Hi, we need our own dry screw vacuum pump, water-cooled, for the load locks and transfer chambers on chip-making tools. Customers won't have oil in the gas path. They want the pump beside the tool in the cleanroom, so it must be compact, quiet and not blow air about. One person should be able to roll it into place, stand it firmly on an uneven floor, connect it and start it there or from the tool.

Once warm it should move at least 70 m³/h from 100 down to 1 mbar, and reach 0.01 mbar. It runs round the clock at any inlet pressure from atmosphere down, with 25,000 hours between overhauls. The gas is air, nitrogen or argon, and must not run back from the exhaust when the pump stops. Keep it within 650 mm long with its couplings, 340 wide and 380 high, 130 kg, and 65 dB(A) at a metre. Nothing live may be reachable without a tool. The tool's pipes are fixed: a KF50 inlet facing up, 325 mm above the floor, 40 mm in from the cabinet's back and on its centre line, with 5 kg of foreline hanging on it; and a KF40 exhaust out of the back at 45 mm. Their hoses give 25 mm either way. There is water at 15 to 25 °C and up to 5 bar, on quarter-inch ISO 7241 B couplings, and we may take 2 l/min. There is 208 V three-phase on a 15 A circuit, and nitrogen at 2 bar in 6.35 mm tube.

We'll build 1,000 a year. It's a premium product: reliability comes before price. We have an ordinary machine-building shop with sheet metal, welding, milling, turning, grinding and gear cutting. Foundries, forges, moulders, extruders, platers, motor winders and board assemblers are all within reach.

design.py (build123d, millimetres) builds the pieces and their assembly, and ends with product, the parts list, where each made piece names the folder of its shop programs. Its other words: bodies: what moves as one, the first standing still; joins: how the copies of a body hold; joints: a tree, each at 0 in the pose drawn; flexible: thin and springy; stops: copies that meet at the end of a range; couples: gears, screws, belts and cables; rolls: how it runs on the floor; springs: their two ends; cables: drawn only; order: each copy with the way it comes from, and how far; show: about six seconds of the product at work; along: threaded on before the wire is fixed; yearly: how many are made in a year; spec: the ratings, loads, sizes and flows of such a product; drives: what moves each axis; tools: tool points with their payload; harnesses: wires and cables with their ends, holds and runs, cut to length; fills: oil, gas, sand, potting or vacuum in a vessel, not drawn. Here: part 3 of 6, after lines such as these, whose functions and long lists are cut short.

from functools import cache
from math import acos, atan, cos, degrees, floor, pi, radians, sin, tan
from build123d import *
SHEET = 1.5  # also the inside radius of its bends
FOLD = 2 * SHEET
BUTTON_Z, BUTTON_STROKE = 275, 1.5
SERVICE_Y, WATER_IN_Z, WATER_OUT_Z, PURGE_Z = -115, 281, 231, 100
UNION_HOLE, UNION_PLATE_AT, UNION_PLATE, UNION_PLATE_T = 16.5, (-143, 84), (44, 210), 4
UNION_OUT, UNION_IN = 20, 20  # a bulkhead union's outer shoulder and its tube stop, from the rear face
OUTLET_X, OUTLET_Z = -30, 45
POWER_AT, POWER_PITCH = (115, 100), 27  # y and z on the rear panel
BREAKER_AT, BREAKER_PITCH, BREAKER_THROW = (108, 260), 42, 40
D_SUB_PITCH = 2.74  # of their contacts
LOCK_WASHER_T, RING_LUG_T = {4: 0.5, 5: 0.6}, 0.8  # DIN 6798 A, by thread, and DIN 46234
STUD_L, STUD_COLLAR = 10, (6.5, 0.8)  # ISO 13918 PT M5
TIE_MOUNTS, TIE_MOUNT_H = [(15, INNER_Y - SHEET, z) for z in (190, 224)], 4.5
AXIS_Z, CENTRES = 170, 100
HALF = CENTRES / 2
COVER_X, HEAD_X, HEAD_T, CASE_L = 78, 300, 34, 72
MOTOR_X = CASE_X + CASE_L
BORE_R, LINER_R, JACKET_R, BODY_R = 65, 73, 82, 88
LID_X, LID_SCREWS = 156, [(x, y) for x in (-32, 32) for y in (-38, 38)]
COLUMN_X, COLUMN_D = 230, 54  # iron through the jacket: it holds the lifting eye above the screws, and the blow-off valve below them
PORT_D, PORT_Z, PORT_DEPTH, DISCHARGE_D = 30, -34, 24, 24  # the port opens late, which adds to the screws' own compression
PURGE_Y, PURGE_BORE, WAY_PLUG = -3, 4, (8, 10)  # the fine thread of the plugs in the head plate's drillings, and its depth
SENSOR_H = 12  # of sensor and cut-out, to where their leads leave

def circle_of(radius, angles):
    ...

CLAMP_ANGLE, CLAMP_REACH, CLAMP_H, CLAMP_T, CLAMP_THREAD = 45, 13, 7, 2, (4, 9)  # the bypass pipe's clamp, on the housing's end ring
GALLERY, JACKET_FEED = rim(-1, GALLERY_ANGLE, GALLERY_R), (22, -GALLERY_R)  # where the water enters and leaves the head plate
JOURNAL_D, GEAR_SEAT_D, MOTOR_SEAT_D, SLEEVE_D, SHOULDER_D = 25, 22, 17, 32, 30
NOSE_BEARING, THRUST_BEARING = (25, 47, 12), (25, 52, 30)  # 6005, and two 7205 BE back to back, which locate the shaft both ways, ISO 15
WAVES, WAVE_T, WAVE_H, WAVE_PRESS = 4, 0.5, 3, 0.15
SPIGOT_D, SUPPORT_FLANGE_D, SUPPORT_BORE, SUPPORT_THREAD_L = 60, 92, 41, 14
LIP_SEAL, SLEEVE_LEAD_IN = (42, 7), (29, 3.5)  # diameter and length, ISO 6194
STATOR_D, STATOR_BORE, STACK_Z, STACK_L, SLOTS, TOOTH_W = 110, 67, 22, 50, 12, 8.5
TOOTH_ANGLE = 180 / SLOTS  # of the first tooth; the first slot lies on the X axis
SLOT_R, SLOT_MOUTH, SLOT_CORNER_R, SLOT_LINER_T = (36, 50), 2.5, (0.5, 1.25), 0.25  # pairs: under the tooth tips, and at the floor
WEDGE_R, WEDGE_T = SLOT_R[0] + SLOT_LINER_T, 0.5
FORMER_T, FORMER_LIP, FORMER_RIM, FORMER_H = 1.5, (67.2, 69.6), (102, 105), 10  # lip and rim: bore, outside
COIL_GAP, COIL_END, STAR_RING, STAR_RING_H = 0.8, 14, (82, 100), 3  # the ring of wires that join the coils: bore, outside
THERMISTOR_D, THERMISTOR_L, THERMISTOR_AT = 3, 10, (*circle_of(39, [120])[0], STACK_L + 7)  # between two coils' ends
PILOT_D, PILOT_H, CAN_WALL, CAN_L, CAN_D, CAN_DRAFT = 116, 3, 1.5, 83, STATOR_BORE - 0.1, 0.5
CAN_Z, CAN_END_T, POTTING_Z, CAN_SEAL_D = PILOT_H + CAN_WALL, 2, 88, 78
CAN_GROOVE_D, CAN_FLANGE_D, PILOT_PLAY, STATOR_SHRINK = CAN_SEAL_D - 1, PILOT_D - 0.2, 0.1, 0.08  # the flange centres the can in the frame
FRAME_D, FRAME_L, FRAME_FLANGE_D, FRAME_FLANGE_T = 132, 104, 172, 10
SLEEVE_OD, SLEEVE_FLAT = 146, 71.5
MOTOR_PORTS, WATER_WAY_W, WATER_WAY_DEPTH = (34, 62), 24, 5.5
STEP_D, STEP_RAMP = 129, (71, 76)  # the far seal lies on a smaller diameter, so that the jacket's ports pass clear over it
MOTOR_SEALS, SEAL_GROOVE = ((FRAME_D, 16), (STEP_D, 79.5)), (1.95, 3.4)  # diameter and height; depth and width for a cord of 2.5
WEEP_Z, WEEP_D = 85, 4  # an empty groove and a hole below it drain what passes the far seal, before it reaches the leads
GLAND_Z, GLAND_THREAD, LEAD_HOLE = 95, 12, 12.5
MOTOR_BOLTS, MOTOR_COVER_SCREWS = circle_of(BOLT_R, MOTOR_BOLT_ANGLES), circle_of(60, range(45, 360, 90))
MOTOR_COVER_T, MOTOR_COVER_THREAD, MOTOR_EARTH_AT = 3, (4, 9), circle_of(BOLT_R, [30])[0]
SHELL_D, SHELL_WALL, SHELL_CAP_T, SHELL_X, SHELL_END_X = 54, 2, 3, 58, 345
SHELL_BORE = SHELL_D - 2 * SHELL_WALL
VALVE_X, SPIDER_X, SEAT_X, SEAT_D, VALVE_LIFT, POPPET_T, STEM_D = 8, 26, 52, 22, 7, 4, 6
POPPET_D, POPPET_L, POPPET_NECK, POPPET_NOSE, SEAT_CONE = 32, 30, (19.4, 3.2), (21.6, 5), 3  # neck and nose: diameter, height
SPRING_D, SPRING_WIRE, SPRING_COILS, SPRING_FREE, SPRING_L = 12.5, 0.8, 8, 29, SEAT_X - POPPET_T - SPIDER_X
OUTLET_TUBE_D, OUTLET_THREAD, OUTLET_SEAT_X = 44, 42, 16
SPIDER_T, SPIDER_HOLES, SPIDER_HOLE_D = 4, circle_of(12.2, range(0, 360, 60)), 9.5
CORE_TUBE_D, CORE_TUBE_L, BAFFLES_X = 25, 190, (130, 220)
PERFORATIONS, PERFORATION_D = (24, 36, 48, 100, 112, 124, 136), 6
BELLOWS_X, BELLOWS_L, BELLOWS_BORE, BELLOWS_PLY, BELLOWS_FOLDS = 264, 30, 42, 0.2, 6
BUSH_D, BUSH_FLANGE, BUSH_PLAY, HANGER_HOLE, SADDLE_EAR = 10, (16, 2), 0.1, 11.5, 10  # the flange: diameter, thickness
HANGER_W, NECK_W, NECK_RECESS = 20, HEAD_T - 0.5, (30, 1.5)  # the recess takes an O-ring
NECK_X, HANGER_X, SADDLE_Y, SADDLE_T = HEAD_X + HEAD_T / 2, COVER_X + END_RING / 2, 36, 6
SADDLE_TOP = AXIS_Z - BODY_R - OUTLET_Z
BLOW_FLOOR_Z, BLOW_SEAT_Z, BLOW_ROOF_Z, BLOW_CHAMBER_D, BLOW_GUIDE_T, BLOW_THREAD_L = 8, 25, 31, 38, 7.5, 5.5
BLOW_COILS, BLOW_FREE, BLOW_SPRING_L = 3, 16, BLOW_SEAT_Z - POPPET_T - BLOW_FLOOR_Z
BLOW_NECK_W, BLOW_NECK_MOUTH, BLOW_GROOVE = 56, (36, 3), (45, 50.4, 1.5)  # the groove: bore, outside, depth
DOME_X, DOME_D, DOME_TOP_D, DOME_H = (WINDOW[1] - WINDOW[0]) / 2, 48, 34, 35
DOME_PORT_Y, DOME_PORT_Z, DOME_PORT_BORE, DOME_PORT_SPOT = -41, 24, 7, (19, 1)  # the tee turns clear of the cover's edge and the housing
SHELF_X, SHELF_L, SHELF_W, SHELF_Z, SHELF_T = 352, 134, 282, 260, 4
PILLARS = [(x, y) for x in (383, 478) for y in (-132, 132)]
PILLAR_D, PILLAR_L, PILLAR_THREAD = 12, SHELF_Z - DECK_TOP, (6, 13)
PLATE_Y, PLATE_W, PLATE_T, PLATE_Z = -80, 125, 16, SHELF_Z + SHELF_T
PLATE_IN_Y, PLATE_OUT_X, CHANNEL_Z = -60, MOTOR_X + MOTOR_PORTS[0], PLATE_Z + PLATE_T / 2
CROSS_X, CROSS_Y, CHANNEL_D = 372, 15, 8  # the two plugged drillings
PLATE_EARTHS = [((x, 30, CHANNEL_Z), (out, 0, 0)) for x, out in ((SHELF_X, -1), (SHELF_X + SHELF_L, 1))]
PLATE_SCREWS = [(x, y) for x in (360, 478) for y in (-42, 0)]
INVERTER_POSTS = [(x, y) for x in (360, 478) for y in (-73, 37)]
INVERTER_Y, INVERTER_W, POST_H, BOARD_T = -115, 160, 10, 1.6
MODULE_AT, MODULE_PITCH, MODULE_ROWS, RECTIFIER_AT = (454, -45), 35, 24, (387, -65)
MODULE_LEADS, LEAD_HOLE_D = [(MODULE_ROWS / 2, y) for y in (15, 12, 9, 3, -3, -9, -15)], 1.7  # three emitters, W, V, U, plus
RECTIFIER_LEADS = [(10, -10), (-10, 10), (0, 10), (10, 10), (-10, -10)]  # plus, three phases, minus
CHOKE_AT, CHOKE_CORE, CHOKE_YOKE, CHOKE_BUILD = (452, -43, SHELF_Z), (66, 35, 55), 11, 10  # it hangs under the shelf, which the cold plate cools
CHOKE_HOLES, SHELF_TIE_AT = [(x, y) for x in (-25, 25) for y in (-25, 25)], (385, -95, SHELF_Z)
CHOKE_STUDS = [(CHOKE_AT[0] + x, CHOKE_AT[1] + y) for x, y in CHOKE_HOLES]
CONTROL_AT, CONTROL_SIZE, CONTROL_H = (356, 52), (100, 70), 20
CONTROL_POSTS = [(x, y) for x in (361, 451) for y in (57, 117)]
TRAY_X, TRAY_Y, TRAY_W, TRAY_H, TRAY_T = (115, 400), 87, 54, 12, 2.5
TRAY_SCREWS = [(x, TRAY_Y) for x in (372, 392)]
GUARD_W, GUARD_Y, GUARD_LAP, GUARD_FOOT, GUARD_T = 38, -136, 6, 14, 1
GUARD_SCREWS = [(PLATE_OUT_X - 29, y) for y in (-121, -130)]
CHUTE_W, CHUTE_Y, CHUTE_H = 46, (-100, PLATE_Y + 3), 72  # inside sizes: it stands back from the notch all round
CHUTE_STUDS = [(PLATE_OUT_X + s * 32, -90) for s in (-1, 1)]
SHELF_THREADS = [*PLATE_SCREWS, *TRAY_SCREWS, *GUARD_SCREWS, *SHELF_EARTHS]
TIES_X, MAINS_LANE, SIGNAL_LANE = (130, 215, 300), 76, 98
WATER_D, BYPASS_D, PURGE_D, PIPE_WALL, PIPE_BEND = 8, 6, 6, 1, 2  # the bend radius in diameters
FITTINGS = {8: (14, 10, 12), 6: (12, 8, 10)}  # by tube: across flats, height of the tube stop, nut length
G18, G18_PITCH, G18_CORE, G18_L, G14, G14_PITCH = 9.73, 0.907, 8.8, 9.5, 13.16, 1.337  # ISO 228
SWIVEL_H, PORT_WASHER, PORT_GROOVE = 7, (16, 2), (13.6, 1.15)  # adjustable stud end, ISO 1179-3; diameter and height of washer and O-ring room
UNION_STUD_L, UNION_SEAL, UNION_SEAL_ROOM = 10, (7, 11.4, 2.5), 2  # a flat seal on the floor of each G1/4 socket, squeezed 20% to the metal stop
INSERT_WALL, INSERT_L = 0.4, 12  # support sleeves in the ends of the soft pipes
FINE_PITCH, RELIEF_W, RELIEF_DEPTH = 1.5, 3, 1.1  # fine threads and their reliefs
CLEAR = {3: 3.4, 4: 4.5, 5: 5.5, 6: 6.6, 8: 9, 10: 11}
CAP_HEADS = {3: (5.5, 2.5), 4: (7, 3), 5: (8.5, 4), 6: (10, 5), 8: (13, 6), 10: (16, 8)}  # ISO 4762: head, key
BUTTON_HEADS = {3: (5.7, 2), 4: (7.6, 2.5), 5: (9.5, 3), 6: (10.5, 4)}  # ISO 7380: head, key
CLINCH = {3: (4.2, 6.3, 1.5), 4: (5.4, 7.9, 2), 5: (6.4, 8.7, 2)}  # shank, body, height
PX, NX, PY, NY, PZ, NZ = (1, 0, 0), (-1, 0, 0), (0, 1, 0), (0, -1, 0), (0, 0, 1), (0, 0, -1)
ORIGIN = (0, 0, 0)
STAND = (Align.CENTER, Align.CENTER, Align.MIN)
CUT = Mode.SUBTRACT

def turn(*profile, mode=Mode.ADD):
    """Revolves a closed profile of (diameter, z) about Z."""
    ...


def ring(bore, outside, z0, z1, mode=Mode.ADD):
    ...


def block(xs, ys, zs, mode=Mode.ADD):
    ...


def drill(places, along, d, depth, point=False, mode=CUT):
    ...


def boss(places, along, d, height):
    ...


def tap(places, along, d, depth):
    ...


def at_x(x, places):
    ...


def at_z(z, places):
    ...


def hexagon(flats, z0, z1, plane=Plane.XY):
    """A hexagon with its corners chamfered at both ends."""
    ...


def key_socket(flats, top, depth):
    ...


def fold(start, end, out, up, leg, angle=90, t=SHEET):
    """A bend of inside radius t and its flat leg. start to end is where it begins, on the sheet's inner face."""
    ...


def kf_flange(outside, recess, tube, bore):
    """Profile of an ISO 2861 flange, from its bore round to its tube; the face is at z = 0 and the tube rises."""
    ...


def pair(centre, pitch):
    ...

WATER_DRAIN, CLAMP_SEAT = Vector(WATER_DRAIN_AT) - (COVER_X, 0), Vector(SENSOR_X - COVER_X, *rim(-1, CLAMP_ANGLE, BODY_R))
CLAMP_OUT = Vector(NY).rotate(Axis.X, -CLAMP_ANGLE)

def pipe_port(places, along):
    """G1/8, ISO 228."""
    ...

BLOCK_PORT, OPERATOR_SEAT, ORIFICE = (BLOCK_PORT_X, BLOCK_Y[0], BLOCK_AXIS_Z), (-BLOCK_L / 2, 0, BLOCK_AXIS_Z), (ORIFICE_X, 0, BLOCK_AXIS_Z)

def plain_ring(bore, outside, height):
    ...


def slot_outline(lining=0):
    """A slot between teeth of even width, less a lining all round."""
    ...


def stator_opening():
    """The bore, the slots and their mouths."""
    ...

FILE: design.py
def make_stator_core(stock=0):
    with BuildPart() as part:
        ring(0, STATOR_D + STATOR_SHRINK + 2 * stock, 0, STACK_L)
        extrude(stator_opening(), STACK_L, mode=CUT)
    return part.part


def make_slot_liner():
    """Folded in under the tooth tips, and runs on through both coil formers; origin on the motor's axis."""
    with BuildPart() as part:
        extrude(slot_outline(), STACK_L + 2 * FORMER_T)
        extrude(slot_outline(SLOT_LINER_T), STACK_L + 2 * FORMER_T, mode=CUT)
        block((0, WEDGE_R + WEDGE_T), (-SLOT_MOUTH / 2, SLOT_MOUTH / 2), (0, STACK_L + 2 * FORMER_T), CUT)  # passes the winding needle
    return part.part


def make_slot_wedge():
    """Pushed in behind the liner's lips after winding: it shuts the slot's mouth, and laps each lip by 3.6. Origin on the motor's axis."""
    with BuildPart() as part:
        extrude(slot_outline(SLOT_LINER_T), STACK_L + 2 * FORMER_T)
        split(bisect_by=Plane.YZ.offset(WEDGE_R + WEDGE_T), keep=Keep.BOTTOM)
    return part.part


@cache
def former_outline():
    """On each tooth a saddle turns the wire, between a lip and the rim; its edges keep the slot liners in."""
    draft, (bore, outside) = 2 * FORMER_H * tan(radians(1)), FORMER_RIM
    with BuildPart(mode=Mode.PRIVATE) as hump:
        with BuildSketch(Plane.XY.offset(FORMER_T)), Locations((sum(FORMER_LIP) / 4, 0)):
            Rectangle((sum(FORMER_RIM) - sum(FORMER_LIP)) / 4, TOOTH_W / 2 + SLOT_LINER_T, align=Align.MIN)
        revolve(axis=Axis((0, 0, FORMER_T), PX), revolution_arc=180)
    with BuildPart(mode=Mode.PRIVATE) as body:
        turn((FORMER_LIP[0], 0), (outside, 0), (outside, FORMER_T), (outside - draft, FORMER_H), (bore + draft, FORMER_H),
             (bore, FORMER_T), (FORMER_LIP[0], FORMER_T))
        extrude(stator_opening(), FORMER_T, mode=CUT)
        with BuildSketch(Plane.XY.offset(FORMER_T)):
            Circle(FORMER_LIP[1] / 2)
            Circle(FORMER_LIP[0] / 2, mode=CUT)
            with PolarLocations(SLOT_R[0], SLOTS):
                Rectangle(8, SLOT_MOUTH, mode=CUT)
        extrude(amount=FORMER_H - FORMER_T, taper=1)
        with PolarLocations(0, SLOTS, TOOTH_ANGLE):
            add(hump.part)
    return body.part


def make_coil_former():
    """Covers an end of the stack; its saddles are cored from below."""
    with BuildPart() as part:
        add(former_outline())
        with BuildSketch(), PolarLocations(sum(SLOT_R) / 2, SLOTS, TOOTH_ANGLE):
            RectangleRounded(SLOT_R[1] - SLOT_R[0], TOOTH_W - 2 * FORMER_T, FORMER_T)
        extrude(amount=4, taper=12, mode=CUT)
    return part.part


FORMER_PLACES = [Rot(180, 0, 0), Pos(0, 0, STACK_L)]
LINER_PLACES = [Pos(0, 0, -FORMER_T) * at for at in PolarLocations(0, SLOTS)]


def tooth_coil():
    """Fills half the slot on each side of the first tooth."""
    along, slot = Vector(PX).rotate(Axis.Z, TOOTH_ANGLE), slot_outline(SLOT_LINER_T)
    wedge_edge = make_slot_wedge().vertices().sort_by(Axis.Y)[-1]
    with BuildPart(mode=Mode.PRIVATE) as coil:
        with BuildSketch(Plane.XY.offset(-FORMER_T)) as side:
            add(slot)
            split(bisect_by=Plane.ZX.offset(COIL_GAP / 2))
            split(bisect_by=Plane(Vector(wedge_edge), z_dir=along))
        extrude(side.sketch, STACK_L + 2 * FORMER_T)
        revolve(side.sketch, Axis((0, 0, -FORMER_T), along), 180)
        add(coil.part.rotate(Axis((0, 0, STACK_L / 2), along), 180))
    return coil.part


@cache
def make_stator_winding():
    """Twelve tooth coils, four in series to a phase, joined in star."""
    coil = tooth_coil()
    with BuildPart() as part:
        ring(*STAR_RING, STACK_L + COIL_END - STAR_RING_H, STACK_L + COIL_END)
        with PolarLocations(0, SLOTS):
            add(coil)
    return part.part


CAN_END_D, LEADS_R = CAN_D - 2 * (CAN_L - CAN_WALL) * tan(radians(CAN_DRAFT)), sum(STAR_RING) / 4


def can_outline():
    """Half section of all that the can's outside encloses."""
    with BuildSketch(Plane.XZ, mode=Mode.PRIVATE) as section:
        Polygon((0, 0), (CAN_FLANGE_D / 2, 0), (CAN_FLANGE_D / 2 - 0.4, CAN_WALL), (CAN_D / 2, CAN_WALL), (CAN_END_D / 2, CAN_L), (0, CAN_L),
                align=None)
        for corner, radius in (((CAN_D / 2, CAN_WALL), CAN_WALL / 2), ((CAN_END_D / 2, CAN_L), 3 * CAN_WALL)):
            fillet(section.vertices().sort_by_distance(corner)[0], radius)
    return section.sketch


def make_motor_can():
    with BuildPart() as part:
        revolve(can_outline(), Axis.Z)
        turn((0, 0), (CAN_D - 2 * CAN_WALL, 0), (CAN_END_D - 2 * CAN_WALL, CAN_L - CAN_END_T), (0, CAN_L - CAN_END_T), mode=CUT)
        fillet(part.edges(Select.LAST).filter_by(GeomType.CIRCLE), 1.5 * CAN_WALL)
    return part.part


def make_stator_potting():
    """Backs the can, and leads the coils' heat to the frame; origin at the foot of the stack."""
    embedded = [*FORMER_PLACES * former_outline(), *LINER_PLACES * make_slot_liner(), *LINER_PLACES * make_slot_wedge(), make_stator_winding()]
    with BuildPart() as part:
        ring(0, STATOR_D - 4, CAN_Z - STACK_Z, 0)
        ring(0, STATOR_D, STACK_L, POTTING_Z - STACK_Z)
        drill([(0, LEADS_R, STACK_L + COIL_END)], PZ, 13, 5)  # where the leads come out
        drill([THERMISTOR_AT], PZ, THERMISTOR_D, THERMISTOR_L)
        extrude(stator_opening(), STACK_L)
        revolve(Pos(0, 0, PILOT_H - STACK_Z) * can_outline(), Axis.Z, mode=CUT)
        add(embedded, mode=CUT)
    return part.part


CROSSING_X = FRAME_D / 2 - WATER_WAY_DEPTH + 0.5
JACKET_PORTS, PORT_FLAT_Z, GLAND_FLAT_Z = [(-SLEEVE_FLAT, 0, z) for z in MOTOR_PORTS], (22, 74), (84, FRAME_L)


def make_motor_frame():
    """Water enters one ring groove, crosses the land on the far side and returns by the other."""
    outside, stepped, step = FRAME_D - 0.1, STEP_D - 0.1, MOTOR_PORTS[1] + WATER_WAY_W / 2
    with BuildPart() as part:
        turn((PILOT_D, 0), (FRAME_FLANGE_D, 0), (FRAME_FLANGE_D, FRAME_FLANGE_T), (outside, FRAME_FLANGE_T), (outside, step), (stepped, step),
             (stepped, FRAME_L - 1), (stepped - 1, FRAME_L), (STATOR_D + 1, FRAME_L), (STATOR_D, FRAME_L - 1), (STATOR_D, STACK_Z),
             (STATOR_D - 4, STACK_Z), (STATOR_D - 4, CAN_Z), (PILOT_D, CAN_Z))
        for z in MOTOR_PORTS:
            ring(FRAME_D - 2 * WATER_WAY_DEPTH, FRAME_D + 1, z - WATER_WAY_W / 2, z + WATER_WAY_W / 2, CUT)
        block((CROSSING_X, FRAME_D), (-FRAME_D, FRAME_D), MOTOR_PORTS, CUT)
        for d, z in (*MOTOR_SEALS, (STEP_D, WEEP_Z)):
            ring(d - 2 * SEAL_GROOVE[0], d + 1, z - SEAL_GROOVE[1] / 2, z + SEAL_GROOVE[1] / 2, CUT)
        drill([(0, FRAME_D / 2, GLAND_Z)], NY, LEAD_HOLE, FRAME_D / 2)
        drill(at_z(0, MOTOR_BOLTS), PZ, CLEAR[6], FRAME_FLANGE_T)
        drill([(*MOTOR_EARTH_AT, 0)], PZ, 4, FRAME_FLANGE_T)
        tap(at_z(FRAME_L, MOTOR_COVER_SCREWS), NZ, *MOTOR_COVER_THREAD)
    return part.part


def make_motor_jacket():
    with BuildPart() as part:
        turn((FRAME_D + 1.4, FRAME_FLANGE_T), (SLEEVE_OD, FRAME_FLANGE_T), (SLEEVE_OD, FRAME_L), (STEP_D, FRAME_L), (STEP_D, STEP_RAMP[1]),
             (FRAME_D, STEP_RAMP[0]), (FRAME_D, FRAME_FLANGE_T + 2))
        block((-SLEEVE_OD, -SLEEVE_FLAT), (-20, 20), PORT_FLAT_Z, CUT)
        block((-20, 20), (SLEEVE_FLAT, SLEEVE_OD), GLAND_FLAT_Z, CUT)
        drill(JACKET_PORTS, PX, G18, SLEEVE_FLAT)
        drill([(0, SLEEVE_FLAT, GLAND_Z)], NY, GLAND_THREAD, SLEEVE_FLAT)
        drill([(0, -SLEEVE_OD / 2, WEEP_Z)], PY, WEEP_D, SLEEVE_FLAT)
    return part.part


def make_motor_cover():
    with BuildPart() as part:
        ring(0, SLEEVE_OD - 4, 0, MOTOR_COVER_T)
        drill(at_z(0, MOTOR_COVER_SCREWS), PZ, CLEAR[4], MOTOR_COVER_T)
    return part.part


# ======== Silencer and check valve: Z along the shell, away from the outlet


def make_outlet_flange():
    """KF40, ISO 2861. Its inner end guides the poppet and seats the spring."""
    tube, seat, end = OUTLET_TUBE_D - 0.1, OUTLET_SEAT_X - OUTLET_X, SPIDER_X - OUTLET_X
    stop = SEAT_X - POPPET_T - VALVE_LIFT - OUTLET_X
    with BuildPart() as part:
        turn(*kf_flange(55, 41.2, tube, 38), (tube, seat), (OUTLET_THREAD, seat), (OUTLET_THREAD, end - 1), (OUTLET_THREAD - 2, end), (10, end),
             (10, stop), (STEM_D, stop), (STEM_D, end - SPIDER_T), (35, end - SPIDER_T), (35, 30), (38, 26))
        ring(OUTLET_THREAD - 2 * RELIEF_DEPTH, OUTLET_THREAD + 1, seat, seat + RELIEF_W, CUT)
        ring(41, tube + 1, seat - 5.4, seat - 2.6, CUT)
        drill(at_z(end, SPIDER_HOLES), NZ, SPIDER_HOLE_D, SPIDER_T)
    return part.part


def make_valve_body():
    seal, thread, seat, shell = (x - VALVE_X for x in (OUTLET_SEAT_X, SPIDER_X + 3, SEAT_X, SHELL_X))
    with BuildPart() as part:
        turn((OUTLET_TUBE_D + 1.2, 0), (SHELL_D, 0), (SHELL_D, shell), (SHELL_BORE - 0.2, shell), (SHELL_BORE - 0.2, shell + 4),
             (CORE_TUBE_D + 0.1, shell + 4), (CORE_TUBE_D + 0.1, shell), (SEAT_D, shell), (SEAT_D, seat + SEAT_CONE), (SEAT_D + 2 * SEAT_CONE, seat),
             (40.5, seat), (40.5, thread), (OUTLET_THREAD, thread), (OUTLET_THREAD, seal), (OUTLET_TUBE_D, seal), (OUTLET_TUBE_D, 1.5))
    return part.part


def make_valve_poppet():
    """Origin on the face that stops it. Its O-ring is stretched over the nose, and seals in the seat's cone."""
    stem = STEM_D - 0.08
    with BuildPart() as part:
        turn((0, 0), (POPPET_D, 0), (POPPET_D, 1 - POPPET_T), (POPPET_D - 2, -POPPET_T), (stem, -POPPET_T), (stem, 0.5 - POPPET_L),
             (stem - 1, -POPPET_L), (0, -POPPET_L))
        ring(0, POPPET_NOSE[0], 0, POPPET_NOSE[1])
        ring(POPPET_NECK[0], POPPET_D, 0, POPPET_NECK[1], CUT)
    return part.part


def make_valve_spring():
    """2 N as fitted, so that 40 mbar lifts the poppet."""
    return plain_ring(SPRING_D - 2 * SPRING_WIRE, SPRING_D, SPRING_L)


def make_blow_off_guide():
    """Guides and stops a poppet like the check valve's; a pin spanner turns it by its holes. Origin on the spring's seat."""
    nose, thread, stop = OUTLET_THREAD - 2, BLOW_THREAD_L - BLOW_FLOOR_Z, BLOW_SPRING_L - VALVE_LIFT
    with BuildPart() as part:
        turn((STEM_D, -BLOW_GUIDE_T), (OUTLET_THREAD, -BLOW_GUIDE_T), (OUTLET_THREAD, thread - 0.8), (nose, thread), (nose, 0),
             (10, 0), (10, stop), (STEM_D, stop))
        drill(at_z(0, SPIDER_HOLES), NZ, SPIDER_HOLE_D, BLOW_GUIDE_T)
    return part.part


def make_blow_off_spring():
    """2.2 N as fitted, five times the poppet's weight."""
    return plain_ring(SPRING_D - 2 * SPRING_WIRE, SPRING_D, BLOW_SPRING_L)


HEADER_X = BELLOWS_X + BELLOWS_L
# Length of each tube, and the place of its port
SHELL_TUBE = BELLOWS_X - SHELL_X, (0, SHELL_D / 2, COLUMN_X - SHELL_X)
HEADER_TUBE = SHELL_END_X - HEADER_X, (0, SHELL_D / 2, NECK_X - HEADER_X)


def ported_tube(length, port):
    with BuildPart() as part:
        ring(SHELL_BORE, SHELL_D, 0, length)
        drill([port], NY, DISCHARGE_D, 12)
    return part.part


def make_silencer_shell():
    return ported_tube(*SHELL_TUBE)


def make_silencer_header():
    return ported_tube(*HEADER_TUBE)


def make_silencer_bellows():
    return plain_ring(BELLOWS_BORE, SHELL_D, BELLOWS_L)


def make_silencer_core():
    """Perforated where it passes the two resonator chambers."""
    with BuildPart() as part:
        ring(SEAT_D, CORE_TUBE_D, 0, CORE_TUBE_L)
        drill([(0, -CORE_TUBE_D / 2, z) for z in PERFORATIONS], PY, PERFORATION_D, CORE_TUBE_D)
    return part.part


def make_silencer_baffle():
    return plain_ring(CORE_TUBE_D + 0.1, SHELL_BORE - 0.4, SHELL_WALL)


def make_silencer_cap():
    return plain_ring(0, SHELL_D - 1, SHELL_CAP_T)


SADDLE_SCREWS = [(s * SADDLE_Y, SADDLE_TOP, 0) for s in (-1, 1)]


def saddle(width):
    with BuildPart(mode=Mode.PRIVATE) as body:
        with BuildSketch() as section:
            with Locations((0, SADDLE_TOP)):
                Rectangle(2 * (SADDLE_Y + SADDLE_EAR), SADDLE_T, align=(Align.CENTER, Align.MAX))
                Rectangle(32, 20, align=(Align.CENTER, Align.MAX))
            fillet(section.vertices().group_by(Axis.Y)[1].sort_by(Axis.X)[1:3], 2)
            Circle(SHELL_D / 2, mode=CUT)
        extrude(amount=width / 2, both=True)
    return body.part


def make_silencer_hanger():
    with BuildPart() as part:
        add(saddle(HANGER_W))
        drill(SADDLE_SCREWS, NY, HANGER_HOLE, SADDLE_T)
    return part.part


BUSH_L = SADDLE_T + BUSH_PLAY + BUSH_FLANGE[1]


def make_hanger_bush():
    """Its screw draws it tight on the housing, and the hanger lies free on its flange."""
    with BuildPart() as part:
        ring(CLEAR[6], BUSH_D, 0, BUSH_L)
        ring(CLEAR[6], BUSH_FLANGE[0], 0, BUSH_FLANGE[1])
    return part.part


def neck(width, mouth):
    add(saddle(width))
    drill(SADDLE_SCREWS, NY, CLEAR[6], SADDLE_T)
    drill([(0, SADDLE_TOP, 0)], NY, DISCHARGE_D, SADDLE_TOP)
    drill([(0, SADDLE_TOP, 0)], NY, *mouth)


def make_silencer_neck():
    with BuildPart() as part:
        neck(NECK_W, NECK_RECESS)
    return part.part


def make_blow_off_neck():
    bore, outside, depth = BLOW_GROOVE
    with BuildPart() as part:
        neck(BLOW_NECK_W, BLOW_NECK_MOUTH)
        with BuildSketch(Plane.ZX.offset(SADDLE_TOP)):
            Circle(outside / 2)
            Circle(bore / 2, mode=CUT)
        extrude(amount=-depth, mode=CUT)
    return part.part


# ======== Drive shelf: origin on the pump's middle plane, at the shelf's rear edge


def on_shelf(places, z=0):
    return [(x - SHELF_X, y, z) for x, y in places]


def make_shelf_pillar():
    with BuildPart() as part:
        Cylinder(PILLAR_D / 2, PILLAR_L, align=STAND)
        chamfer(part.edges().filter_by(GeomType.CIRCLE), 0.5)
        tap([ORIGIN], PZ, *PILLAR_THREAD)
        tap([(0, 0, PILLAR_L)], NZ, *PILLAR_THREAD)
    return part.part


def make_drive_shelf():
    with BuildPart() as part:
        with BuildSketch():
            RectangleRounded(SHELF_L, SHELF_W, 4, align=(Align.MIN, Align.CENTER))
            with Locations((PLATE_OUT_X - SHELF_X, -SHELF_W / 2)):
                RectangleRounded(36, SHELF_W + 2 * PLATE_Y, 4, mode=CUT)  # for the pipe down to the motor
        extrude(amount=SHELF_T)
        for places, d in ((PILLARS, CLEAR[6]), (SHELF_THREADS + CHOKE_STUDS + CHUTE_STUDS, 4), (CONTROL_POSTS, CLINCH[3][0])):
            drill(on_shelf(places), PZ, d, SHELF_T)
    return part.part


def make_cable_tray():
    """Stands out from the shelf over the pump; the bridges between its slots take cable ties."""
    (x0, x1), half = (x - SHELF_X for x in TRAY_X), TRAY_W / 2 - 2 * TRAY_T
    with BuildPart() as part:
        block((x0, x1), (TRAY_Y - half, TRAY_Y + half), (0, TRAY_T))
        for s in (-1, 1):
            fold(*[(x, TRAY_Y + s * half, TRAY_T) for x in (x0, x1)], (0, s, 0), PZ, TRAY_H - 2 * TRAY_T, t=TRAY_T)
        with BuildSketch():
            with Locations(on_shelf([(x, y) for x in TIES_X for y in (MAINS_LANE, SIGNAL_LANE)])), GridLocations(0, 9, 1, 2):
                SlotOverall(7, 2.5)
            with Locations(on_shelf(TRAY_SCREWS)):
                Circle(CLEAR[4] / 2)
        extrude(amount=TRAY_T, mode=CUT)
    return part.part

def make_splash_guard():
    """Roofs the cold plate's outlet joint, which lies under the inverter board; a leak drains through the shelf's notch into the chute."""
    half, middle, run = GUARD_W / 2 - GUARD_T, PLATE_OUT_X - SHELF_X, (GUARD_Y, PLATE_Y)
    with BuildPart() as part:
        block((middle - half, middle + half), (GUARD_Y, PLATE_Y + GUARD_LAP), (PLATE_T, PLATE_T + GUARD_T))
        for s, leg in ((-1, PLATE_T - 3 * GUARD_T), (1, PLATE_T - GUARD_T)):
            fold(*[(middle + s * half, y, PLATE_T) for y in run], (s, 0, 0), NZ, leg, t=GUARD_T)
        fold(*[(middle + s * half, GUARD_Y, PLATE_T) for s in (-1, 1)], NY, NZ, PLATE_T - GUARD_T, t=GUARD_T)
        fold(*[(middle - half - 2 * GUARD_T, y, 2 * GUARD_T) for y in run], NZ, NX, GUARD_FOOT, t=GUARD_T)
        drill(on_shelf(GUARD_SCREWS), PZ, CLEAR[4], GUARD_T)
    return part.part


def make_drip_chute():
    """Walls the link choke off from the notch, and lets a leak go below it. Its top edge is bedded in silicone on the shelf's underside."""
    half, middle, (front, back), top = CHUTE_W / 2 - GUARD_T, PLATE_OUT_X - SHELF_X, CHUTE_Y, -2 * GUARD_T
    with BuildPart() as part:
        block((middle - half, middle + half), (back, back + GUARD_T), (-CHUTE_H, 0))
        for s in (-1, 1):
            fold(*[(middle + s * half, back, z) for z in (-CHUTE_H, top)], (s, 0, 0), NY, back - front - GUARD_T, t=GUARD_T)
            fold(*[(middle + s * (half + 2 * GUARD_T), y, top) for y in (front, back - 3 * GUARD_T)], PZ, (s, 0, 0), GUARD_FOOT, t=GUARD_T)
        drill(on_shelf(CHUTE_STUDS), NZ, CLEAR[4], GUARD_T)
    return part.part


MODULE_SCREWS = pair(MODULE_AT, MODULE_PITCH)
# Mouth, direction and depth
WATER_WAYS = [(*on_shelf([mouth], PLATE_T / 2), along, depth + CHANNEL_D / 2) for mouth, along, depth in (
    ((SHELF_X, PLATE_IN_Y), PX, CROSS_X - SHELF_X), ((CROSS_X, PLATE_Y + PLATE_W), NY, PLATE_Y + PLATE_W - PLATE_IN_Y),
    ((SHELF_X + SHELF_L, CROSS_Y), NX, SHELF_X + SHELF_L - CROSS_X), ((PLATE_OUT_X, PLATE_Y), PY, CROSS_Y - PLATE_Y))]
PLATE_THREADS = {NZ: [(on_shelf(INVERTER_POSTS + MODULE_SCREWS, PLATE_T), 3, 8), (on_shelf([RECTIFIER_AT], PLATE_T), 4, 8)],
                 **{(-out[0], 0, 0): [(on_shelf([at[:2]], PLATE_T / 2), 4, 10)] for at, out in PLATE_EARTHS}}


def make_cold_plate():
    """Four drillings lead the water past the rectifier and the power module."""
    with BuildPart() as part:
        block((0, SHELF_L), (PLATE_Y, PLATE_Y + PLATE_W), (0, PLATE_T))
        for mouth, along, depth in WATER_WAYS:
            drill([mouth], along, CHANNEL_D, depth, point=True)
            pipe_port([mouth], along)
        drill(on_shelf(PLATE_SCREWS), PZ, CLEAR[4], PLATE_T)
        for along, threads in PLATE_THREADS.items():
            for places, d, depth in threads:
                tap(places, along, d, depth)
    return part.part


def make_inverter_board():
    with BuildPart() as part:
        block((0, SHELF_L), (INVERTER_Y, INVERTER_Y + INVERTER_W), (0, BOARD_T))
        drill(on_shelf(INVERTER_POSTS), PZ, 3.2, BOARD_T)
        drill(on_shelf([*MODULE_SCREWS, RECTIFIER_AT]), PZ, 8, BOARD_T)  # a key reaches the semiconductors' screws
        for (x, y), leads in ((MODULE_AT, MODULE_LEADS), (RECTIFIER_AT, RECTIFIER_LEADS)):
            drill(on_shelf([(x + u, y + v) for u, v in leads]), PZ, LEAD_HOLE_D, BOARD_T)
    return part.part


def make_control_board():
    with BuildPart() as part:
        with Locations(on_shelf([CONTROL_AT])):
            Box(*CONTROL_SIZE, BOARD_T, align=Align.MIN)
        drill(on_shelf(CONTROL_POSTS), PZ, 3.2, BOARD_T)
    return part.part


# ======== Pipes: corners in the product's frame, from tube stop to tube stop

STOP_8, STOP_6, FLOW_SWITCH_L = FITTINGS[8][1], FITTINGS[6][1], 54
REGULATOR_STEM, REGULATOR_L = 14, 42  # the length: from the end of its stem to its own tube stop
ARM_H = {tube: SWIVEL_H + flats / 2 for tube, (flats, _, _) in FITTINGS.items()}  # of an elbow's or tee's side arm
TEE_RUN = ARM_H[WATER_D] + STOP_8  # the run's tube stop
BELLY_Z, BACK_Z, MOTOR_PORT_Y = AXIS_Z - BODY_R, AXIS_Z + BODY_R, HALF - SLEEVE_FLAT
GALLERY_Y, GALLERY_Z = GALLERY[0], AXIS_Z + GALLERY[1]
THERMOSTAT_AT, PURGE_VALVE_AT = Vector(LID_X + DOME_X, 0, BACK_Z), Vector(NECK_X, PURGE_Y, BACK_Z)
TEES = [Vector(MOTOR_X + MOTOR_PORTS[1], MOTOR_PORT_Y, AXIS_Z), THERMOSTAT_AT + (0, DOME_PORT_Y, DOME_PORT_Z)]  # on the outlets of motor and housing
BRANCHES = [tee + (STOP_8, -ARM_H[WATER_D]) for tee in TEES]
RETURN_STOP = TEES[1] - (0, TEE_RUN)
CLAMP_AT = Plane(CLAMP_SEAT + (COVER_X, 0, AXIS_Z), x_dir=PX, z_dir=CLAMP_OUT)
_, *BYPASS_LANE = CLAMP_AT.from_local_coords((0, CLAMP_REACH, CLAMP_H))
PURGE_STOP = PURGE_VALVE_AT + BLOCK_PORT - (STOP_6, ARM_H[PURGE_D], 0)
CLIPS_X, CLIP_PITCH = (85, 165), 14
PURGE_LANE_Y = SERVICE_Y - CLIP_PITCH

SUPPLY_RUN = [(UNION_IN, SERVICE_Y, WATER_IN_Z), *at_x(210, [(SERVICE_Y, WATER_IN_Z), (PLATE_IN_Y, CHANNEL_Z)]), (SHELF_X - FLOW_SWITCH_L - REGULATOR_L, PLATE_IN_Y, CHANNEL_Z)]
MOTOR_RUN = at_x(PLATE_OUT_X, [(PLATE_Y - STOP_8, CHANNEL_Z), (-126, CHANNEL_Z), (-126, AXIS_Z), (MOTOR_PORT_Y - STOP_8, AXIS_Z)])
GALLERY_RUN = [*at_x(MOTOR_X + MOTOR_PORTS[1], [(MOTOR_PORT_Y - TEE_RUN, AXIS_Z), (-114, AXIS_Z)]),
               *at_x(MOTOR_X + ARM_H[WATER_D], [(-114, GALLERY_Z), (GALLERY_Y - STOP_8, GALLERY_Z)])]
RETURN_RUN = [RETURN_STOP, *at_z(RETURN_STOP.Z, [(RETURN_STOP.X, -98), (52, -98)]), *at_z(WATER_OUT_Z, [(52, SERVICE_Y), (UNION_IN, SERVICE_Y)])]
BYPASS_RUN = [BRANCHES[0], *at_x(504, [(BRANCHES[0].Y, BRANCHES[0].Z), BYPASS_LANE]),
              *at_x(185, [BYPASS_LANE, (BRANCHES[1].Y, BRANCHES[1].Z)]), BRANCHES[1]]
PURGE_RUN = [(UNION_IN, SERVICE_Y, PURGE_Z), *at_x(44, [(SERVICE_Y, PURGE_Z), (PURGE_LANE_Y, 130), (PURGE_LANE_Y, WATER_IN_Z)]),
             *at_x(226, [(PURGE_LANE_Y, WATER_IN_Z), (PURGE_STOP.Y, PURGE_STOP.Z)]), PURGE_STOP]


def pipe(run, d):
    """Origin at its first end."""
    with BuildPart() as part:
        with BuildLine() as path:
            FilletPolyline([Vector(p) - Vector(run[0]) for p in run], radius=PIPE_BEND * d)
        with BuildSketch(Plane(ORIGIN, z_dir=Vector(run[1]) - Vector(run[0]))):
            Circle(d / 2)
            Circle(d / 2 - PIPE_WALL, mode=CUT)
        sweep(path=path.wire())
    return part.part


def make_supply_pipe():
    return pipe(SUPPLY_RUN, WATER_D)


def make_motor_pipe():
    return pipe(MOTOR_RUN, WATER_D)


def make_gallery_pipe():
    return pipe(GALLERY_RUN, WATER_D)


def make_return_pipe():
    return pipe(RETURN_RUN, WATER_D)


def make_bypass_pipe():
    """Always open, so that inverter and motor are cooled whatever the thermostat does. When that opens, the housing takes three fifths of the water."""
    return pipe(BYPASS_RUN, BYPASS_D)


def make_purge_pipe():
    return pipe(PURGE_RUN, PURGE_D)


# ======== Bought fittings: origin on the face that seats, thread toward -Z


def tube_nut(tube, stop, plane=Plane.XY):
    """Neck, nut and socket of a compression fitting whose tube bottoms at stop."""
    flats, _, length = FITTINGS[tube]
    boss([plane.from_local_coords((0, 0, stop - 4))], plane.z_dir, flats - 3, 4)
    hexagon(flats, stop, stop + length, plane)
    drill([plane.from_local_coords((0, 0, stop))], plane.z_dir, tube, length)


def make_tube_connector():
    with BuildPart() as part:
        ring(0, G18, -7, 0)
        hexagon(14, 0, STOP_8 - 4)
        tube_nut(WATER_D, STOP_8)
        ring(0, 6, -7, STOP_8, CUT)
    return part.part


def adjustable_stud():
    """G1/8, ISO 1179-3: it is backed off by up to a turn, and its lock nut then draws a cupped washer down over the O-ring."""
    ring(G18, PORT_WASHER[0], 0, PORT_WASHER[1])
    ring(G18, PORT_GROOVE[0], 0, PORT_GROOVE[1], CUT)
    hexagon(14, PORT_WASHER[1], SWIVEL_H - 1)
    ring(0, G18, -7, SWIVEL_H)


def make_tube_elbow(tube):
    (flats, stop, _), arm = FITTINGS[tube], (0, 0, ARM_H[tube])
    with BuildPart() as part:
        adjustable_stud()
        with Locations(arm):
            Box(flats, flats, flats)
        tube_nut(tube, stop, Plane(arm, x_dir=PY, z_dir=PX))
        ring(0, tube - 1.5, -7, ARM_H[tube] + tube / 2, CUT)
        drill([arm], PX, tube - 2, stop)
    return part.part


def make_tube_tee():
    flats, arm = FITTINGS[WATER_D][0], (0, 0, ARM_H[WATER_D])
    with BuildPart() as part:
        adjustable_stud()
        with Locations(arm):
            Box(flats, flats, flats)
        tube_nut(WATER_D, TEE_RUN)
        tube_nut(BYPASS_D, STOP_8, Plane(arm, x_dir=PY, z_dir=PX))
        ring(0, 6, -7, TEE_RUN, CUT)
        drill([arm], PX, BYPASS_D - 2 * PIPE_WALL, STOP_8)
    return part.part


def make_tube_insert(tube):
    bore = tube - 2 * PIPE_WALL
    return plain_ring(bore - 2 * INSERT_WALL, bore, INSERT_L)


def make_bypass_clamp():
    """The pipe snaps in from above; origin under its screw."""
    with BuildPart() as part:
        with BuildSketch(Plane.YZ):
            with Locations((-5, 0)):
                Rectangle(CLAMP_REACH + 5, CLAMP_T, align=Align.MIN)
            with Locations((CLAMP_REACH, CLAMP_H)):
                Rectangle(3, CLAMP_H, align=(Align.CENTER, Align.MAX))
                Circle(BYPASS_D / 2 + 1.4)
                Circle(BYPASS_D / 2, mode=CUT)
                Rectangle(0.8 * BYPASS_D, BYPASS_D, align=(Align.CENTER, Align.MIN), mode=CUT)
        extrude(amount=5, both=True)
        ring(0, CLEAR[4], 0, CLAMP_T, CUT)
    return part.part


def make_bulkhead_union(tube):
    """Origin in the plane of the panel's outer face."""
    with BuildPart() as part:
        ring(0, G14, -UNION_OUT - UNION_STUD_L, -UNION_OUT)
        ring(0, 16, -UNION_OUT, SHEET + UNION_PLATE_T)
        hexagon(19, SHEET + UNION_PLATE_T, 13)
        ring(0, 12, 13, UNION_IN - 4)
        tube_nut(tube, UNION_IN)
        ring(0, tube - 2, -UNION_OUT - UNION_STUD_L, UNION_IN, CUT)
    return part.part


def make_water_socket():
    """ISO 7241 B 1/4, with its sliding sleeve."""
    with BuildPart() as part:
        turn((G14, 0), (24, 0), (26, 1), (26, 5), (28, 5), (29, 6), (29, 23), (27, 25), (14.3, 25), (14.3, 14), (7, 14), (7, 12), (G14, 12))
    return part.part


def make_water_plug():
    """ISO 7241 B 1/4, with the groove for the socket's balls."""
    with BuildPart() as part:
        hexagon(19, 0, 13)
        turn((0, 13), (18, 13), (14.2, 17), (14.2, 21), (11.5, 22.5), (11.5, 25), (14.2, 26.5), (14.2, 31), (13, 31.5), (13, 38), (11, 39), (0, 39))
        turn((0, 0), (G14, 0), (G14, 12), (7, 12), (7, 39), (0, 39), mode=CUT)
    return part.part


def make_purge_connector():
    with BuildPart() as part:
        ring(0, 16, 0, 2.5)
        hexagon(19, 2.5, 21)
        ring(0, 11, 21, 26.5)
        hexagon(14, 26.5, 40)
        turn((0, 0), (G14, 0), (G14, 12), (4.8, 12), (4.8, 25), (6.35, 25), (6.35, 40), (0, 40), mode=CUT)
    return part.part


def make_pipe_clip():
    """Snaps down over two pipes that run along Z; origin on the water pipe's axis."""
    with BuildPart() as part:
        with BuildSketch():
            with Locations((CLIP_PITCH / 2, 2)):
                Rectangle(CLIP_PITCH, 3)
            for x, d in ((0, WATER_D), (CLIP_PITCH, PURGE_D)):
                with Locations((x, 0)):
                    Circle(d / 2 + 1.4)
                    Circle(d / 2, mode=CUT)
                    Rectangle(0.8 * d, d, align=(Align.CENTER, Align.MAX), mode=CUT)
        extrude(amount=5, both=True)
    return part.part


def make_flow_switch():
    with BuildPart() as part:
        adjustable_stud()
        block((-10, 10), (-9, 14), (SWIVEL_H, FLOW_SWITCH_L - 4))
        tube_nut(WATER_D, FLOW_SWITCH_L)
        ring(0, 6, -7, FLOW_SWITCH_L, CUT)
    return part.part


def make_flow_regulator():
    """Its stem sits in the flow switch's nut like the end of a pipe."""
    with BuildPart() as part:
        ring(0, WATER_D, 0, REGULATOR_STEM)
        hexagon(17, REGULATOR_STEM, REGULATOR_L - 4)
        tube_nut(WATER_D, REGULATOR_L)
        ring(0, 6, 0, REGULATOR_L, CUT)
    return part.part


def make_screw_plug(d, length, collar, height, key):
    """DIN 908, with a captive FKM seal under its collar."""
    with BuildPart() as part:
        turn((0, -length), (d - 1.5, -length), (d, 0.75 - length), (d, 0), (collar, 0), (collar, height), (0, height))
        key_socket(key, height, height + 2)
    return part.part


def make_oil_glass():
    with BuildPart() as part:
        ring(0, 20, -9, 0)
        hexagon(26, 0, 6)
        turn((0, 6), (22, 6), (18, 8), (0, 8))
        ring(0, 15, -9, 5, CUT)
    return part.part


# ======== Bought electrical parts: origin on the face that they are fixed to, Z outward


def make_temperature_sensor():
    with BuildPart() as part:
        ring(0, 8, -12, 0)
        hexagon(12, 0, 6)
        ring(0, 7, 6, SENSOR_H)
    return part.part


def make_thermal_cut_out():
    with BuildPart() as part:
        ring(0, 4, -6, 0)
        hexagon(17, 0, 4)
        turn((0, 4), (16, 4), (16, 6), (15, 6), (14.5, SENSOR_H), (0, SENSOR_H))
    return part.part


def make_winding_thermistor():
    return plain_ring(0, THERMISTOR_D, THERMISTOR_L)


def make_link_choke():
    """An EI 66 core between two angle feet, DIN 41307"""
    length, stack, height = CHOKE_CORE
    with BuildPart() as part:
        with BuildSketch(Plane.XZ), Locations((0, SHEET + height / 2)):
            Rectangle(length, height)
            with GridLocations(3 * CHOKE_YOKE, 0, 2, 1):
                Rectangle(CHOKE_YOKE, height - 2 * CHOKE_YOKE, mode=CUT)
        extrude(amount=stack / 2, both=True)
        for s in (-1, 1):
            heel = s * (stack / 2 + FOLD)
            block((-length / 2, length / 2), (heel, heel + s * CHOKE_YOKE), (0, SHEET))
            fold((-length / 2, heel, SHEET), (length / 2, heel, SHEET), (0, -s, 0), PZ, CHOKE_YOKE - FOLD)
        drill(at_z(0, CHOKE_HOLES), PZ, CLEAR[4], SHEET)
    return part.part


def make_link_choke_coil():
    _, stack, height = CHOKE_CORE
    with BuildPart() as part:
        with BuildSketch(Plane.XY.offset(SHEET + CHOKE_YOKE)):
            RectangleRounded(2 * (CHOKE_YOKE + CHOKE_BUILD), stack + 2 * CHOKE_BUILD, CHOKE_BUILD)
            Rectangle(2 * CHOKE_YOKE, stack, mode=CUT)
        extrude(amount=height - 2 * CHOKE_YOKE)
    return part.part


def make_cable_gland():
    with BuildPart() as part:
        hexagon(15, 0, 3.5)
        turn((0, -8), (12, -8), (12, 5.5), (16.7, 5.5), (16.7, 16), (12, 22), (0, 22))
        ring(0, 6.5, -8, 22, CUT)
    return part.part


def make_tie_mount():
    with BuildPart() as part:
        Box(19, 19, 1.5, align=STAND)
        Box(9, 9, TIE_MOUNT_H, align=STAND)
        with Locations((0, 0, 1.5)), PolarLocations(0, 2, angular_range=180):
            Box(9, 4.5, 1.6, align=STAND, mode=CUT)
    return part.part


def make_power_module():
    with BuildPart() as part:
        Box(MODULE_ROWS + 0.5, 42, 3.5, align=STAND)
        with Locations((0, 0, 3.5)), GridLocations(MODULE_ROWS, 0, 2, 1):
            Box(0.5, 34, POST_H - 3.5, align=STAND)  # rows of leads
        drill(at_z(0, pair((0, 0), MODULE_PITCH)), PZ, 3.2, 3.5)
    return part.part


def make_bridge_rectifier():
    with BuildPart() as part:
        Box(28.5, 28.5, 6, align=STAND)
        boss(at_z(6, RECTIFIER_LEADS), PZ, 1.5, POST_H - 6)
        ring(0, CLEAR[4], 0, 6, CUT)
    return part.part


def make_button_body(d):
    with BuildPart() as part:
        turn((d - 4, 2), (d + 1, 2), (d + 2, 1), (d + 2, 0), (d, 0), (d, -14), (d - 2, -14), (d - 2, -20), (0, -20),
             (0, -6), (d - 2.6, -6), (d - 2.6, BUTTON_STROKE - 5), (d - 4, BUTTON_STROKE - 5))
        with Locations((0, 0, -25)), GridLocations(6, 6, 2, 2):
            Box(2, 0.5, 5, align=STAND)  # lugs for contact and lamp
    return part.part


def make_button_cap(d):
    with BuildPart() as part:
        turn((0, BUTTON_STROKE - 6), (d - 2.8, BUTTON_STROKE - 6), (d - 2.8, BUTTON_STROKE - 5), (d - 4.2, BUTTON_STROKE - 5),
             (d - 4.2, 2), (d - 6, 2.6), (0, 2.6))
    return part.part


def make_power_inlet():
    with BuildPart() as part:
        with BuildSketch():
            RectangleRounded(35, 35, 4)
            with GridLocations(POWER_PITCH, POWER_PITCH, 2, 2):
                Circle(CLEAR[3] / 2, mode=CUT)
        extrude(amount=3)
        turn((0, -14), (24, -14), (24, 3), (28, 3), (28, 20), (23, 20), (23, 5), (0, 5))
        boss(at_z(5, circle_of(6, range(45, 360, 90))), PZ, 2.4, 12)
    return part.part


BREAKER_PIVOT = 8  # behind its face


def make_breaker():
    lean = radians(BREAKER_THROW / 2)
    mouth = BREAKER_PIVOT * tan(lean) + 2 / cos(lean)
    with BuildPart() as part:
        block((-28.5, 28.5), (-25, 25), (-38, 0))
        block((-21, 21), (-10, 10), (-BREAKER_PIVOT - 7, -1.5), CUT)
        block((-21, 21), (-mouth, mouth), (-1.5, 0), CUT)
        boss([(-21, 0, -BREAKER_PIVOT)], PX, 3, 42)
        with Locations((0, 8, -46)), GridLocations(19, 18, 3, 2):
            Box(6.3, 0.8, 8, align=STAND)
        drill(at_z(0, pair((0, 0), BREAKER_PITCH)), NZ, 3, 6)
    return part.part


def make_breaker_handle():
    with BuildPart() as part:
        boss([(-20.9, 0, 0)], PX, 12, 41.8)
        block((-20.9, 20.9), (-2, 2), (0, 20))
        drill([(-21, 0, 0)], PX, 3.1, 42)
    return part.part


def make_d_sub(pitch, contacts):  # IEC 60807
    with BuildPart() as part:
        block((-6.25, 6.25), (-pitch / 2 - 3, pitch / 2 + 3), (-4, 0))
        with BuildSketch(Plane.XY.offset(-10)) as shell:
            Trapezoid(pitch - 8, 8, 80, rotation=90)
            fillet(shell.vertices(), 2)
        extrude(amount=16)
        for x, count in ((1.4, contacts // 2 + 1), (-1.4, contacts // 2)):
            drill([(x, (k - (count - 1) / 2) * D_SUB_PITCH, 6) for k in range(count)], NZ, 1.1, 5)
        drill(at_z(0, pair((0, 0), pitch)), NZ, 3, 4)
    return part.part


def make_interlock_socket():
    with BuildPart() as part:
        hexagon(19, 0, 4)
        turn((0, -13), (16, -13), (16, 0), (15, 0), (15, 13), (12, 13), (12, 5), (8, 5), (8, 12), (0, 12))
    return part.part


# ======== Standard parts


@cache
def make_cap_screw(d, length):
    head, key = CAP_HEADS[d]
    with BuildPart() as part:
        turn((0, -length), (d - 1, -length), (d, 0.5 - length), (d, 0), (head, 0), (head, 0.9 * d), (0.9 * head, d), (0, d))
        key_socket(key, d, 0.55 * d)
    return part.part


@cache
def make_button_screw(d, length):
    head, key = BUTTON_HEADS[d]
    height = 0.55 * d
    with BuildPart() as part:
        with BuildSketch(Plane.XZ):
            with BuildLine():
                shank = Polyline((0.22 * head, height), (0, height), (0, -length), (d / 2 - 0.5, -length), (d / 2, 0.5 - length), (d / 2, 0),
                                 (head / 2, 0), (head / 2, 0.15 * height))
                RadiusArc(shank @ 0, shank @ 1, 0.6 * head)
            make_face()
        revolve(axis=Axis.Z)
        key_socket(key, height, 0.6 * height)
    return part.part


def make_set_screw(d, length):
    with BuildPart() as part:
        turn((0, -length), (d - 1.2, -length), (d, 0.6 - length), (d, 0), (0, 0))
        key_socket(d / 2, 0, 0.4 * d)
    return part.part


@cache
def make_nut(d, flats, height):
    with BuildPart() as part:
        hexagon(flats, 0, height)
        ring(0, d, 0, height, CUT)
    return part.part


@cache
def make_lock_washer(d):
    """DIN 6798 A, pressed flat; its teeth bite into the metal."""
    with BuildPart() as part:
        ring(d + 0.3, 2 * d, 0, LOCK_WASHER_T[d])
        with PolarLocations(d, 11):
            Box(d / 2, 0.4, LOCK_WASHER_T[d], align=STAND, mode=CUT)
    return part.part


@cache
def make_clinch_nut(d):
    shank, body, height = CLINCH[d]
    with BuildPart() as part:
        turn((d, -0.9), (shank, -0.9), (shank, 0), (body, 0), (body, height), (d, height))
    return part.part


def make_keyhole_stud():
    """Self-clinching, flush in its sheet; origin on the sheet's underside."""
    with BuildPart() as part:
        turn((0, SHEET), (CLINCH[4][0], SHEET), (CLINCH[4][0], 0), (2.5, 0), (2.5, -1.75), (4.5, -1.75), (4.5, -2.5), (2.5, -3.6), (0, -3.6))
    return part.part


def make_lifting_eye():
    """DIN 580 M10."""
    with BuildPart() as part:
        turn((0, -17), (8.5, -17), (10, -16), (10, 0), (25, 0), (25, 3), (16, 8), (0, 8))
        with Locations((0, 0, 22.5)):
            Torus(17.4, 4.9, rotation=(0, 90, 0))
    return part.part


def make_hex_post(height, stud):
    """Tapped M3 above, with an M3 stud below."""
    with BuildPart() as part:
        hexagon(5, 0, height)
        ring(0, 3, -stud, 0)
        ring(0, 3, max(height - 7, 1), height, CUT)
    return part.part


def make_stud(d, length):
    with BuildPart() as part:
        turn((0, 0), (d, 0), (d, length - 0.6), (d - 1.2, length), (0, length))
    return part.part


@cache
def make_weld_stud():
    with BuildPart() as part:
        add(make_stud(5, STUD_L))
        boss([ORIGIN], PZ, *STUD_COLLAR)
    return part.part


def make_dowel(d, length):
    with BuildPart() as part:
        Cylinder(d / 2, length, align=STAND)
        chamfer(part.edges().filter_by(GeomType.CIRCLE), d / 10)
    return part.part


def make_wave_spring():
    """Its crests press on the nose bearing's outer ring and on the support's shoulder."""
    width, rise = (NOSE_BEARING[1] - 0.2 - SUPPORT_BORE) / 2, (WAVE_H - WAVE_T) / 2 + WAVE_PRESS
    with BuildPart(mode=Mode.PRIVATE) as wave:
        for phase in range(0, 361, 30):
            with BuildSketch(Plane.XZ.rotated((0, 0, phase / WAVES))), Locations((SUPPORT_BORE / 2, WAVE_H / 2 + rise * sin(radians(phase)))):
                Rectangle(width, WAVE_T, align=(Align.MIN, Align.CENTER))
        loft()
    with BuildPart() as part, PolarLocations(0, WAVES):
        add(wave.part)
    return part.part


def make_shaft_nut(thread, outside, height):
    """KM, ISO 2982."""
    with BuildPart() as part:
        turn((thread, 0), (outside, 0), (outside, height - 1.5), (outside - 5, height), (thread, height))
        with PolarLocations(outside / 2, 4):
            Box(4, 4, height, align=STAND, mode=CUT)
    return part.part


def make_key(width, height, length):
    with BuildPart() as part:
        with BuildSketch():
            SlotOverall(length, width)
        extrude(amount=height)
        chamfer(part.faces().filter_by(Axis.Z).edges(), 0.3)
    return part.part


def race_d(bore, outside):
    return round(bore + 0.32 * (outside - bore), 1)


def make_inner_ring(bore, outside, width):
    return plain_ring(bore, race_d(bore, outside), width)


def make_outer_ring(bore, outside, width):
    """With the balls and their cage"""
    return plain_ring(race_d(bore, outside) + 0.1, outside, width)


def make_lip_seal():
    outside, width = LIP_SEAL
    with BuildPart() as part:
        turn((35, 0), (outside, 0), (outside, width), (outside - 2.5, width), (outside - 2.5, 2), (37, 2), (34, 6), (SLEEVE_D - 0.4, 6),
             (SLEEVE_D - 0.4, 4.5))
    return part.part
